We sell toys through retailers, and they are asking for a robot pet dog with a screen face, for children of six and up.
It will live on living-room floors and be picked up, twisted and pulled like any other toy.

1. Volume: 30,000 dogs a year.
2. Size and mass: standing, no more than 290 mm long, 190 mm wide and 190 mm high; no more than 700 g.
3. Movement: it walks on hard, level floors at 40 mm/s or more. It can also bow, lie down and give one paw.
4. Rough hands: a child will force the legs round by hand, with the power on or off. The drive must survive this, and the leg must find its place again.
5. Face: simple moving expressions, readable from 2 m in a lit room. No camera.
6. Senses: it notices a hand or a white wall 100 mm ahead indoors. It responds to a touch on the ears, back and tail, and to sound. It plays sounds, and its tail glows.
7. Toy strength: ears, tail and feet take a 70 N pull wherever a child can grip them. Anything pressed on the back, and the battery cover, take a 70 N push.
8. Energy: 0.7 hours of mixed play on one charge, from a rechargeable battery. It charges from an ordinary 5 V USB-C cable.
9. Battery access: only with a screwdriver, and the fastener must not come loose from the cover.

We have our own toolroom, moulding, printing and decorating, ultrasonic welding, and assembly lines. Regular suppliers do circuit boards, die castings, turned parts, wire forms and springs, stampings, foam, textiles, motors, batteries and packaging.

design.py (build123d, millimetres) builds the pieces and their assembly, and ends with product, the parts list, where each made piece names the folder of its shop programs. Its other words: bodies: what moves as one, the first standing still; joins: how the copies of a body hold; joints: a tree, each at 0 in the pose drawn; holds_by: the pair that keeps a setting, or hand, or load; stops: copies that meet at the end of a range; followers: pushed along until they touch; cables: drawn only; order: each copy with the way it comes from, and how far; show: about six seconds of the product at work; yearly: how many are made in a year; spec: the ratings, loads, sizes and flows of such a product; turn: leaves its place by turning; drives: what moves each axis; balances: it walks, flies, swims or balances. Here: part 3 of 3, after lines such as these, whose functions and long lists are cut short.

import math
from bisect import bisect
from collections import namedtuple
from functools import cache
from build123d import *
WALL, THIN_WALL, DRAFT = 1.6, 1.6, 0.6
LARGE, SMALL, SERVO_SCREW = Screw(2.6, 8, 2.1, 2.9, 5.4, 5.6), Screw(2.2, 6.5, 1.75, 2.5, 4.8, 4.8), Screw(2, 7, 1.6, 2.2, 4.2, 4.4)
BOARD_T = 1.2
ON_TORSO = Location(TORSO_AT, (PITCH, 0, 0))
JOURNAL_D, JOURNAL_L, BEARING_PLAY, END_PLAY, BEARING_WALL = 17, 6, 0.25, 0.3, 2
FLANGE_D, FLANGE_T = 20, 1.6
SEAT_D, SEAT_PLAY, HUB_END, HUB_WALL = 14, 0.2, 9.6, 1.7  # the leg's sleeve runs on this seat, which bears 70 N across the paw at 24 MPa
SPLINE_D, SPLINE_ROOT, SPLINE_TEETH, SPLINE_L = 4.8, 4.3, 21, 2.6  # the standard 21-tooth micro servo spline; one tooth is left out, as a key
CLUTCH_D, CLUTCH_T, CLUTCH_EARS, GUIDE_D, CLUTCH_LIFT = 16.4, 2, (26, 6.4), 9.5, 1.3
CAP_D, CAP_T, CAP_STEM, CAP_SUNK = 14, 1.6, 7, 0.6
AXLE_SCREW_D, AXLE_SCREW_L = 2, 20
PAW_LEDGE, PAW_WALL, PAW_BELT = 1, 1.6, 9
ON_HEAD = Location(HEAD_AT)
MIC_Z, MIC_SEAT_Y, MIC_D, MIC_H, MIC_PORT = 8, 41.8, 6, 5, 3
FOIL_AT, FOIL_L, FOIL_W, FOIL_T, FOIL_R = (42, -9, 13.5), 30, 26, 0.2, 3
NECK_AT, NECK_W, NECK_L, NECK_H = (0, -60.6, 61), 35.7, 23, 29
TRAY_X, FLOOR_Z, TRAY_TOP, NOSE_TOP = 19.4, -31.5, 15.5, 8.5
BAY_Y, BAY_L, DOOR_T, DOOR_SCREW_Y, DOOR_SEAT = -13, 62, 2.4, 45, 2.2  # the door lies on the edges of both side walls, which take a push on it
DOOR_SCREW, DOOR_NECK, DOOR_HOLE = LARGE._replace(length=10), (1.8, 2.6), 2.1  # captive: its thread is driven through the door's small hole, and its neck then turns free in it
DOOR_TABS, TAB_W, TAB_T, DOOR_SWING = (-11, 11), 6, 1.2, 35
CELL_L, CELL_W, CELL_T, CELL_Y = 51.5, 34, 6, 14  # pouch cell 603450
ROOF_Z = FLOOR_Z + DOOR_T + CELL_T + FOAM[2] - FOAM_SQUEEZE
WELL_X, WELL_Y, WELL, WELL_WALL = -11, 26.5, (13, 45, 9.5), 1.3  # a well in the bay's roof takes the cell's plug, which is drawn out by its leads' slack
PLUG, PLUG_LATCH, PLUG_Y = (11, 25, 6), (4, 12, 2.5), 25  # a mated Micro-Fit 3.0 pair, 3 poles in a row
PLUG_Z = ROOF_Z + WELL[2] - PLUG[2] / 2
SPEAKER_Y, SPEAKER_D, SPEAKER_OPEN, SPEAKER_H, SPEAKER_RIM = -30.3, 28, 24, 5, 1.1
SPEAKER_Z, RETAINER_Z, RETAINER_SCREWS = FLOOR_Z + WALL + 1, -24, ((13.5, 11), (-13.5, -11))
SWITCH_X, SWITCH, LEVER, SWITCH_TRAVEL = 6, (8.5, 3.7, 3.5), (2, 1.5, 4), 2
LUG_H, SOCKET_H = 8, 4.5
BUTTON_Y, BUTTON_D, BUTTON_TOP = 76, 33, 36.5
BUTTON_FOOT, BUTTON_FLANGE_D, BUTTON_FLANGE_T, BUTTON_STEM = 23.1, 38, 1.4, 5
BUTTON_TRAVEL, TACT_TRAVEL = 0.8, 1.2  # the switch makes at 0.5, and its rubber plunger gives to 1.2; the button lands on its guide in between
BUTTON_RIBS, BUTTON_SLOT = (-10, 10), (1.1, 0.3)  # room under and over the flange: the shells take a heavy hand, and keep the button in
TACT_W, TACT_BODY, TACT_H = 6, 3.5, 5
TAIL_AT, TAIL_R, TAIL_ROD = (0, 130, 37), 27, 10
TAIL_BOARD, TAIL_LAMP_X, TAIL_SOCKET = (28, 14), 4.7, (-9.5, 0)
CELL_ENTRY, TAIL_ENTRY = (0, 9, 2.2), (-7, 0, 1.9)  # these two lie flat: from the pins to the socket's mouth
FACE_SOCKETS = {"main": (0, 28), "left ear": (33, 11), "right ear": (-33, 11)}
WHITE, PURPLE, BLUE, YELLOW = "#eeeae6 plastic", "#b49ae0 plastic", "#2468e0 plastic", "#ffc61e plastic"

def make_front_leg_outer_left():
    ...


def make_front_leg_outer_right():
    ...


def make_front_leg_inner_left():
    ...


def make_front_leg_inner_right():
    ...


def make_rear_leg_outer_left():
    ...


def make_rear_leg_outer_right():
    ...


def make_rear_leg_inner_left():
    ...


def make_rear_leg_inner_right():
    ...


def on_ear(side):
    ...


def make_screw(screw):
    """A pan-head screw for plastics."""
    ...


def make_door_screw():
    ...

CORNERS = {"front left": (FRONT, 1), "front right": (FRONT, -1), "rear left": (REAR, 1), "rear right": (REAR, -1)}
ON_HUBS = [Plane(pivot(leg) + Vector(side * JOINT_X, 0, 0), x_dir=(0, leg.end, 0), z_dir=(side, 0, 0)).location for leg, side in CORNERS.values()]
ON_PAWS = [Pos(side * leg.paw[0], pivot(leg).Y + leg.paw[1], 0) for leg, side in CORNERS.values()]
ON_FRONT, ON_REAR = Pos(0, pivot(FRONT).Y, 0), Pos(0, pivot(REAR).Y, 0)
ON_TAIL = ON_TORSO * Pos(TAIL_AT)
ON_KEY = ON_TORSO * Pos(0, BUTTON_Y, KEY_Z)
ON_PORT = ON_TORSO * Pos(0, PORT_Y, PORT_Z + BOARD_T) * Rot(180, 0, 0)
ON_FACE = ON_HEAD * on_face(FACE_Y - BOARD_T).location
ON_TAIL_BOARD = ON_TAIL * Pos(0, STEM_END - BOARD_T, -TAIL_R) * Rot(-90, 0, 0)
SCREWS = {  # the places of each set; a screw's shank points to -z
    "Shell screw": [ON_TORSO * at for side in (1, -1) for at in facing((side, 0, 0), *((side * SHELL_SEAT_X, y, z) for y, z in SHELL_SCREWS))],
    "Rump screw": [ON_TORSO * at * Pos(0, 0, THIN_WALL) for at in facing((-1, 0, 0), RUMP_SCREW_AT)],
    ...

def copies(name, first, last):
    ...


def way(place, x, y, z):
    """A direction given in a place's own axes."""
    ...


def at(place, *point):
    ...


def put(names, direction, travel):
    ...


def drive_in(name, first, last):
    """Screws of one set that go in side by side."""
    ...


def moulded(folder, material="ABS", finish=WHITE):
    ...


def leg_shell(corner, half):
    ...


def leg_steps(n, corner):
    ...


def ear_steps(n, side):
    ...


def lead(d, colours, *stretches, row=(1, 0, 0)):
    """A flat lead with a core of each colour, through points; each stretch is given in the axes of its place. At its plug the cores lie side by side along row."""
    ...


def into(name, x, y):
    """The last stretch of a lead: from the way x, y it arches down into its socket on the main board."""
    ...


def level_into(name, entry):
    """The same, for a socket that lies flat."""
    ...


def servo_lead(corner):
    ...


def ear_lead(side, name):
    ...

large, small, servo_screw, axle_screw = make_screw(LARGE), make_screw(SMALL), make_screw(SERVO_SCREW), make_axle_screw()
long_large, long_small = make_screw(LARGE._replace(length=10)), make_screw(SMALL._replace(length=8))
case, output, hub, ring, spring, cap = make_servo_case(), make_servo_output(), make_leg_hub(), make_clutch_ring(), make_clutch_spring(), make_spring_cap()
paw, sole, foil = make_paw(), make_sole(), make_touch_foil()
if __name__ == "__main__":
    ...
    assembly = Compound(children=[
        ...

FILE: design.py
        *[at * Pos(0, 0, SPLINE_L - JOURNAL_L - FLANGE_T) * output for at in ON_HUBS],  # Servo output
        *[at * hub for at in ON_HUBS],  # Leg hub
        *[at * Pos(0, 0, HUB_END) * ring for at in ON_HUBS],  # Clutch ring
        *[at * Pos(0, 0, HUB_END + CLUTCH_T) * spring for at in ON_HUBS],  # Clutch spring
        *[at * Pos(0, 0, HUB_END - CAP_SUNK) * cap for at in ON_HUBS],  # Spring cap
        *[at * Pos(0, 0, HUB_END - CAP_SUNK + CAP_T) * axle_screw for at in ON_HUBS],  # Axle screw
        ON_FRONT * make_front_leg_outer_left(),  # Front leg outer left-1
        ON_FRONT * make_front_leg_inner_left(),  # Front leg inner left-1
        ON_FRONT * make_front_leg_outer_right(),  # Front leg outer right-1
        ON_FRONT * make_front_leg_inner_right(),  # Front leg inner right-1
        ON_REAR * make_rear_leg_outer_left(),  # Rear leg outer left-1
        ON_REAR * make_rear_leg_inner_left(),  # Rear leg inner left-1
        ON_REAR * make_rear_leg_outer_right(),  # Rear leg outer right-1
        ON_REAR * make_rear_leg_inner_right(),  # Rear leg inner right-1
        *[at * paw for at in ON_PAWS],  # Paw
        *[at * sole for at in ON_PAWS],  # Sole
        *[at * large for at in SCREWS["Shell screw"]],  # Shell screw
        *[at * large for at in SCREWS["Rump screw"]],  # Rump screw
        *[at * large for at in SCREWS["Chest screw"]],  # Chest screw
        *[at * large for at in SCREWS["Neck screw"]],  # Neck screw
        *[at * long_large for at in SCREWS["Nape screw"]],  # Nape screw
        *[at * large for at in SCREWS["Head screw"]],  # Head screw
        *[at * large for at in SCREWS["Sole screw"]],  # Sole screw
        *[at * make_door_screw() for at in SCREWS["Door screw"]],  # Door screw
        *[at * large for at in SCREWS["Tail screw"]],  # Tail screw
        *[at * long_small for at in SCREWS["Ankle screw"]],  # Ankle screw
        *[at * small for at in SCREWS["Board screw"]],  # Board screw
        *[at * make_screw(SMALL._replace(length=13)) for at in SCREWS["Guide screw"]],  # Guide screw
        *[at * small for at in SCREWS["Retainer screw"]],  # Retainer screw
        *[at * make_screw(SMALL._replace(length=7)) for at in SCREWS["Face screw"]],  # Face screw
        *[at * servo_screw for at in SCREWS["Servo screw"]],  # Servo screw
    ])

SERVO = "hobby servo micro 14 g, metal gears, 180 degrees, 0.3 N m at 5 V, keyed spline, lead out of its base with JST ZH plug"  # plug and key are ordered so; it comes set to mid travel
MATRIX = "LED dot matrix 24 x 16, blue, six 8 x 8 blocks 788 of 20 mm with square dots and 16 pins, 20 mA"
SLIDE_SWITCH, TACT_SWITCH = "slide switch 1P2T, surface mount, 2 mm travel, 0.5 A", "tactile switch 6 x 6 x 5, rubber plunger, makes at 0.5 mm of 1.2 mm, 2.5 N"
TORSO_UP, TORSO_DOWN = way(ON_TORSO, 0, 0, 1), way(ON_TORSO, 0, 0, -1)
TORSO_FRONT, TORSO_BACK = way(ON_TORSO, 0, -1, 0), way(ON_TORSO, 0, 1, 0)
LEFT, RIGHT, AHEAD, BEHIND = (1, 0, 0), (-1, 0, 0), (0, -1, 0), (0, 1, 0)
GAIT = ((25, 10, 20, -25), (20, -25, -20, 20), (10, 25, -25, 20), (-25, 20, 20, -20))  # the four steps of the walk, in which the stiff legs rock the body and slide
JOINTS = dict(zip(CORNERS, ("left shoulder", "right shoulder", "left hip", "right hip")))


def pose(front_left, front_right, rear_left, rear_right, seconds):
    return {"move": dict(zip(JOINTS.values(), (front_left, front_right, rear_left, rear_right))), "seconds": seconds}


product = {
    "name": "Robot pet dog",
    "yearly": 30000,
    "pieces": {
        "Chassis": moulded("chassis"),
        "Torso shell left": moulded("torso_shell_left"),
        "Torso shell right": moulded("torso_shell_right"),
        "Chest cover": moulded("chest_cover"),
        "Battery door": moulded("battery_door"),
        "Speaker retainer": moulded("speaker_retainer"),
        "Foam pad": {"folder": "foam_pad", "material": "foam", "finish": "black foam"},
        "Back button": moulded("back_button", finish=YELLOW),
        "Button guide": moulded("button_guide", "acetal (POM)", "white plastic"),
        "Tail loop": moulded("tail_loop", "TPU", "#ffee6e plastic"),  # translucent, and lit from both ends
        "Tail wire": {"folder": "tail_wire", "material": "phosphor bronze", "finish": "bronze"},
        "Tail collar": moulded("tail_collar"),
        "Tail cap": moulded("tail_cap"),
        "Neck": moulded("neck"),
        "Head front": moulded("head_front"),
        "Head rear": moulded("head_rear"),
        "Face window": moulded("face_window", "PC", "#4650b4 clear"),
        "Face mask": moulded("face_mask", finish="#12103a plastic"),
        **{f"Ear {half} {side}": moulded(f"ear_{half}_{side}", finish=PURPLE) for half in ("outer", "inner") for side in ("left", "right")},
        "Touch foil": {"folder": "touch_foil", "material": "copper", "finish": "copper"},
        **{f"{end.capitalize()} leg {half} {side}": moulded(f"{end}_leg_{half}_{side}") for end in ("front", "rear") for half in ("outer", "inner") for side in ("left", "right")},
        "Paw": moulded("paw", finish=BLUE),
        "Sole": moulded("sole", "TPU", BLUE),
        "Leg hub": moulded("leg_hub", "acetal (POM)", "white plastic"),
        "Clutch ring": moulded("clutch_ring", "PA6", "white plastic"),
        "Spring cap": moulded("spring_cap", "acetal (POM)", "white plastic"),
        "Clutch spring": {"folder": "clutch_spring", "material": "spring steel", "finish": "steel"},
        **{f"{name.capitalize()} board": {"folder": f"{name}_board", "material": "FR4", "finish": "green plastic"} for name in ("main", "face", "port", "button", "tail")},
        "Servo": {"bought": SERVO, "finish": "black plastic", "grams": 13.2},
        "Servo output": {"bought": SERVO, "finish": "brass", "material": "brass", "grams": 0.8, "threads": [{"male": False, "d": AXLE_SCREW_D, "pitch": 0.4, "from": [0, 0, 0], "to": [0, 0, -5]}]},
        "Cell": {"bought": "lithium pouch cell 603450, 3.7 V, 1.2 Ah, 5 C (6 A), with protection board and thermistor", "finish": "aluminium", "grams": 22},
        "Cell plug": {"bought": "keyed wire-to-wire connector pair Micro-Fit 3.0, 3 poles, 7 A", "finish": "black plastic", "grams": 2},
        "Speaker": {"bought": "speaker 28 mm with film cone, 8 ohm, 1 W", "finish": "steel", "grams": 5.5},
        "Microphone": {"bought": "electret microphone capsule 6 x 5, -42 dB", "finish": "aluminium", "grams": 0.3},
        "Dot matrix": {"bought": MATRIX, "finish": "#12103a plastic", "grams": 17},
        "Lit dots": {"bought": MATRIX, "finish": "#6cd0ff plastic", "grams": 0.1},
        "Tail lamp": {"bought": "LED 3 mm without flange, warm white, 30 degrees, 20 mA, 6 lm", "finish": "clear", "grams": 0.1},
        "USB socket": {"bought": "USB-C socket, upright, 6 pins, 5 V 3 A", "finish": "steel", "grams": 0.5},
        "Power switch": {"bought": SLIDE_SWITCH, "finish": "steel", "grams": 0.3},
        "Power switch lever": {"bought": SLIDE_SWITCH, "finish": "black plastic", "grams": 0.03},
        "Tactile switch": {"bought": TACT_SWITCH, "finish": "black plastic", "grams": 0.2},
        "Tactile switch plunger": {"bought": TACT_SWITCH, "finish": "black plastic", "grams": 0.03},
        "Axle screw": {"bought": "ISO7045 M2x20"},  # bought with a nylon patch, which locks it in the servo's shaft
        **{f"{name} screw": {"bought": "TAPPING 2.6x8"} for name in ("Shell", "Rump", "Chest", "Neck", "Head", "Sole", "Tail")},
        "Door screw": {"bought": "captive tapping screw 2.6 x 10, waisted to 1.8", "finish": "steel", "material": "steel", "grams": 0.4,
                       "threads": [{"male": True, "d": DOOR_SCREW.d, "pitch": -1, "from": [0, 0, -DOOR_NECK[1]], "to": [0, 0, -DOOR_SCREW.length]}]},
        "Guide screw": {"bought": "TAPPING 2.2x13"},
        "Nape screw": {"bought": "TAPPING 2.6x10"},
        **{f"{name} screw": {"bought": "TAPPING 2.2x6.5"} for name in ("Board", "Retainer")},
        "Face screw": {"bought": "TAPPING 2.2x7"},
        "Ankle screw": {"bought": "TAPPING 2.2x8"},
        "Servo screw": {"bought": "TAPPING 2x7"},
    },
    "bodies": {
        "frame": ["Chassis-1"],
        **{f"{corner} leg": [leg_shell(corner, "inner"), leg_shell(corner, "outer"), *copies("Ankle screw", 2 * n - 1, 2 * n),
                             *(f"{name}-{n}" for name in ("Servo output", "Leg hub", "Clutch ring", "Clutch spring", "Spring cap", "Axle screw", "Paw", "Sole", "Sole screw"))] for n, corner in enumerate(CORNERS, 1)},
        "button": ["Back button-1"],
        "plunger": ["Tactile switch plunger-1"],
        "switch lever": ["Power switch lever-1"],
    },
    "joins": [
        *([f"Ear outer {side}-1", f"Ear inner {side}-1", "weld"] for side in ("left", "right")),  # ultrasonic; the ridge that melts away is left off
        *([leg_shell(corner, "outer"), leg_shell(corner, "inner"), "snap"] for corner in CORNERS),
        ["Tail wire-1", "Tail loop-1", "press"],
        *([name, "Tail board-1", "solder"] for name in ("Tail wire-1", *copies("Tail lamp", 1, 2))),
        ["Foam pad-1", "Chassis-1", "glue"],
        ["Microphone-1", "Head rear-1", "glue"],
        ["Dot matrix-1", "Face board-1", "solder"],
        ["Lit dots-1", "Dot matrix-1", "glue"],
        ["USB socket-1", "Port board-1", "solder"],
        ["Power switch-1", "Port board-1", "solder"],
        ["Tactile switch-1", "Button board-1", "solder"],
    ],
    # The legs' ranges are the controller's, inside the servos' own stops; a leg that is forced further slips on its clutch.
    "joints": [
        *({"name": JOINTS[corner], "type": "hinge", "on": "frame", "moves": f"{corner} leg", "at": at(hub, 0, 0, 0), "axis": [-1, 0, 0], "range": list(CORNERS[corner][0].swing)} for corner, hub in zip(CORNERS, ON_HUBS)),
        {"name": "back button", "type": "slide", "on": "frame", "moves": "button", "at": at(ON_TORSO, 0, BUTTON_Y, BUTTON_FOOT), "axis": TORSO_DOWN, "range": [-BUTTON_SLOT[1], BUTTON_TRAVEL], "holds_by": "hand"},
        {"name": "key", "type": "slide", "on": "frame", "moves": "plunger", "at": at(ON_KEY, 0, 0, BOARD_T + TACT_H), "axis": TORSO_DOWN, "range": [0, TACT_TRAVEL], "holds_by": ["Tactile switch-1", "Tactile switch plunger-1"]},
        {"name": "power", "type": "slide", "on": "frame", "moves": "switch lever", "at": at(ON_PORT, SWITCH_X, 0, BOARD_T + SWITCH[2]), "axis": [1, 0, 0], "range": [0, SWITCH_TRAVEL], "holds_by": ["Power switch-1", "Power switch lever-1"]},
    ],
    "followers": [{"joint": "key", "between": ["Tactile switch plunger-1", "Back button-1"], "toward": -1}],

    "stops": [{"joint": "back button", "at": BUTTON_TRAVEL, "between": ["Back button-1", "Button guide-1"]}],
    # The peak is the servo's stall torque; its clutch slips at about 0.21 N m
    "drives": [{"joint": JOINTS[corner], "by": [f"Servo-{n}", f"Servo output-{n}"], "rated": 0.1, "peak": 0.3, "speed": 300} for n, corner in enumerate(CORNERS, 1)],
    "balances": True,
    # Rails: the cell (3.7 V, 6 A) feeds the main board through 7 A plugs and a resettable fuse that holds 3 A and trips at 6; USB-C (5 V) charges it at 0.3 A.
    #   5 V, 3.3 A: step-up converter, with its switch limit set to 6.9 A. Four stalled servos and the lights take 3.2 A, which is 5.3 A from the cell.
    #   Servo rail: from 5 V through a cut-off transistor. Each servo, on its own three-wire lead, takes 0.25 A in the walk and 0.7 A when stalled.
    #   Light rail: from 5 V through a second transistor; the face's dots (14 mA each through 100 ohm, 0.34 A at most) and the tail's lamps (2 x 20 mA).
    #   Face and tail each make 3.3 V from it, for their touch sensors, the infrared pairs and the face's controller.
    #   Logic rail: 3.3 V, 0.6 A regulator from the cell; controller, motion sensor, sound memory and, through a filter, the microphone, which all work down to 2.7 V.
    # The belly switch (port lead, fed through 4k7) turns all rails off. The controller reads each servo's current on a 0.1 ohm shunt, and cuts the servo rail
    # when one takes over 0.45 A for half a second (a stall, or a slipping clutch), on a press of the back button (button lead), or on a fall.
    # The head harness (light rail, I2C) serves the face board: display driver, infrared pairs, and the touch inputs of the two ear leads.
    # Microphone and speaker have their own leads to their amplifiers on the main board; the tail lead serves the lamps and the touch input of the tail's wire.
    # Only the four servos share a plug (ZH 3); speaker ZH 2, port ZH 4, tail ZH 5, head ZH 6, button GH 3, microphone SH 2, cell Micro-Fit 3.
    "cables": [
        *(core for corner in CORNERS for core in servo_lead(corner)),
        *lead(0.7, "red red black black blue yellow", (ON_FACE, (*FACE_SOCKETS["main"], -SOCKET_H), (0, 27, -12), (0, 14, -36), (0, -8, -24)),  # with a loop, to be plugged while the head is open
              (Pos(NECK_AT), (0, -6, 37), (0, -1, 27), (0, 0, 17), (0, NECK_L / 2, 8.5)), (ON_TORSO, (0, -40, 14), (0, -35, 24)), into("head", 0, -1)),
        *ear_lead(1, "left ear"),
        *ear_lead(-1, "right ear"),
        *lead(0.8, "red black", (ON_HEAD, (0, MIC_SEAT_Y - MIC_H, MIC_Z), (0, 29, MIC_Z - 1)), (Pos(NECK_AT), (3.5, 4, 55), (3.5, 1, 38), (3.5, 1, 17), (3.5, NECK_L / 2, 8.5)),
              (ON_TORSO, (3.5, -40, 14), (4, -34.5, 25), (7, -27, 29.5)), into("microphone", -0.6, -0.8)),
        *lead(0.8, "red black", (ON_TORSO, (0, SPEAKER_Y - 8.9, SPEAKER_Z + 3.8), (-0.5, SPEAKER_Y - 8.9, -16), (-2, -32.5, -2), (-3, -32, 14), (-6.5, -32, 24)), into("speaker", 0.3, -1)),
        *lead(1.5, "red black white", (ON_TORSO, (WELL_X, CELL_Y + CELL_L / 2, FLOOR_Z + DOOR_T + CELL_T / 2), (WELL_X, 46, ROOF_Z + 0.5), (WELL_X, 41, PLUG_Z), (WELL_X, PLUG_Y + PLUG[1] / 2, PLUG_Z))),
        *lead(1.5, "red black white", (ON_TORSO, (WELL_X, PLUG_Y - PLUG[1] / 2, PLUG_Z), (WELL_X, 8, PLUG_Z + 4), (WELL_X, 4, 0), (-9, -4, 7), (-7, 4, 12), (-4, 18, 3), (-1, 32, 8), (0, 46, 11), (0, 55, 12.5), (0, 58, 17), (0, 53, 20.9)),
              level_into("cell", CELL_ENTRY)),
        *lead(0.8, "orange black red white", (ON_PORT, (0, 0, -SOCKET_H), (0, 0, -14)), (ON_TORSO, (1, 52, 2), (5, 50, 10), (7, 49.5, 18), (7.5, 47, 27.5), (9.5, 42, 30)), into("port", -0.3, 1)),
        *lead(0.7, "red black white", (ON_KEY, (0, 0, -SOCKET_H)), (ON_TORSO, (0, BUTTON_Y - 1, 9), (-1, 69, 10), (-3, 62, 11.5), (-6, 54, 15), (-7, 49, 24), (-9, 43, 29.5)), into("button", 0.4, 0.9)),
        *lead(0.7, "red black yellow black white", (ON_TAIL_BOARD, (*TAIL_SOCKET, -SOCKET_H)), (ON_TORSO, (-8, 86, 9), (-5, 75, 11.5), (-5, 66, 13), (-10, 58, 16), (-20, 51, 20), (-30, 41, 21.5), (-34, 26, 21)),
              level_into("tail", TAIL_ENTRY), row=TORSO_BACK),
    ],
    # Each lead is plugged in as soon as both its ends are there. The tail's socket faces the open right side; the ears lie in the face while it is on its front.
    "order": [
        {"put": ["Chassis-1"]},
        put("Chest cover-1", TORSO_FRONT, 40), drive_in("Chest screw", 1, 2),
        put("Foam pad-1", TORSO_DOWN, 20),
        put("Speaker-1", TORSO_UP, 60), put("Speaker retainer-1", TORSO_UP, 60), drive_in("Retainer screw", 1, 2),
        {"group": "port", "steps": [{"put": ["Port board-1"]}, put("USB socket-1", TORSO_DOWN, 20), put(["Power switch-1", "Power switch lever-1"], TORSO_DOWN, 20)]},
        put("@port", TORSO_UP, 60), drive_in("Board screw", 5, 6),
        {"group": "key", "steps": [{"put": ["Button board-1"]}, put(["Tactile switch-1", "Tactile switch plunger-1"], TORSO_UP, 20)]},
        put("@key", TORSO_UP, 20), put("Button guide-1", TORSO_UP, 20), drive_in("Guide screw", 1, 2),
        *(step for n, (_, side) in enumerate(CORNERS.values(), 1) for step in (put([f"Servo-{n}", f"Servo output-{n}"], (side, 0, 0), 50), drive_in("Servo screw", 2 * n - 1, 2 * n), put(f"Leg hub-{n}", (side, 0, 0), 30))),
        put("Main board-1", TORSO_UP, 20), drive_in("Board screw", 1, 4),
        {"group": "display", "steps": [{"put": ["Face board-1"]}, put(["Dot matrix-1", "Lit dots-1"], AHEAD, 20)]},
        ear_steps(1, "left"),
        ear_steps(2, "right"),
        {"group": "nape", "steps": [{"put": ["Head rear-1"]}, put("Microphone-1", AHEAD, 60), put("Neck-1", AHEAD, 50), drive_in("Nape screw", 1, 4)]},
        {"group": "head", "steps": [{"put": ["Head front-1"]}, put("Face window-1", BEHIND, 60), put("Face mask-1", BEHIND, 60), put("@display", BEHIND, 60), drive_in("Face screw", 1, 4),
                                    put("@ear left", BEHIND, 60), put("@ear right", BEHIND, 60), put("@nape", BEHIND, 60), drive_in("Head screw", 1, 4)]},
        put("@head", (0, 0, 1), 60), drive_in("Neck screw", 1, 2), drive_in("Neck screw", 3, 4),
        {"group": "loop", "steps": [{"put": ["Tail loop-1"]}, put("Tail wire-1", TORSO_BACK, 40)]},
        {"group": "lamps", "steps": [{"put": ["Tail board-1"]}, put(copies("Tail lamp", 1, 2), TORSO_BACK, 20)]},
        {"group": "tail", "steps": [{"put": ["Tail collar-1"]}, put("@loop", TORSO_BACK, 40), put("Tail cap-1", TORSO_BACK, 40), put("@lamps", TORSO_FRONT, 35), drive_in("Tail screw", 1, 1)]},
        put("Back button-1", TORSO_UP, 20),
        put("Torso shell left-1", LEFT, 70), drive_in("Shell screw", 1, 4),
        put("@tail", RIGHT, 60),
        put("Torso shell right-1", RIGHT, 70), drive_in("Shell screw", 5, 8), drive_in("Rump screw", 1, 1),
        *(step for n, corner in enumerate(CORNERS, 1) for step in leg_steps(n, corner)),
        put("Cell plug-1", TORSO_DOWN, 25), put("Cell-1", TORSO_DOWN, 20),
        {"put": ["Battery door-1"], "turn": {"at": at(ON_TORSO, 0, BAY_Y - THIN_WALL - 0.3, FLOOR_Z + WALL), "axis": [1, 0, 0], "angle": -DOOR_SWING},
         "from": way(ON_TORSO * Rot(-DOOR_SWING, 0, 0), 0, 1, 0), "travel": 20},
        drive_in("Door screw", 1, 1),
    ],
    "show": [
        {"move": {"back button": BUTTON_TRAVEL}, "seconds": 0.2}, {"move": {"back button": 0}, "light": True, "seconds": 0.2},
        *[pose(*step, 0.25) for step in GAIT] * 3, pose(0, 0, 0, 0, 0.4),
        pose(60, 60, 0, 0, 0.8), pose(62, 62, -75, -75, 0.8), pose(0, 0, 0, 0, 0.8),  # bows, lies down and gets up
        pose(55, 0, 0, 0, 0.6), pose(0, 0, 0, 0, 0.6),  # and gives a paw
    ],
    "spec": {"grams": 520, "volts": 3.7, "run_hours": 0.7,
             "loads": [{"on": "Ear inner left-1", "newtons": 70, "way": way(on_ear(1), 1, 0, 0), "at": at(ON_HEAD * on_ear(1), *FOIL_AT)},
                       {"on": "Ear inner right-1", "newtons": 70, "way": AHEAD, "at": at(ON_HEAD * on_ear(-1), -FOIL_AT[0], *FOIL_AT[1:])},
                       {"on": "Ear inner left-1", "newtons": 70, "way": way(on_ear(1), 0, 0, 1), "at": at(ON_HEAD * on_ear(1), *FOIL_AT)},
                       {"on": "Paw-3", "newtons": 70, "way": LEFT, "at": at(ON_PAWS[2], 0, 0, PAW_BELT)},
                       {"on": "Battery door-1", "newtons": 70, "way": TORSO_UP, "at": at(ON_TORSO, 0, CELL_Y, FLOOR_Z)},
                       {"on": "Back button-1", "newtons": 70, "way": TORSO_DOWN, "at": at(ON_TORSO, 0, BUTTON_Y, BUTTON_TOP)},
                       {"on": "Tail loop-1", "newtons": 70, "way": TORSO_UP, "at": at(ON_TAIL, 0, 0, TAIL_R)},
                       {"on": "Paw-1", "newtons": 70, "way": [0, 0, -1], "at": at(ON_PAWS[0], 0, 0, PAW_BELT)}]},
}
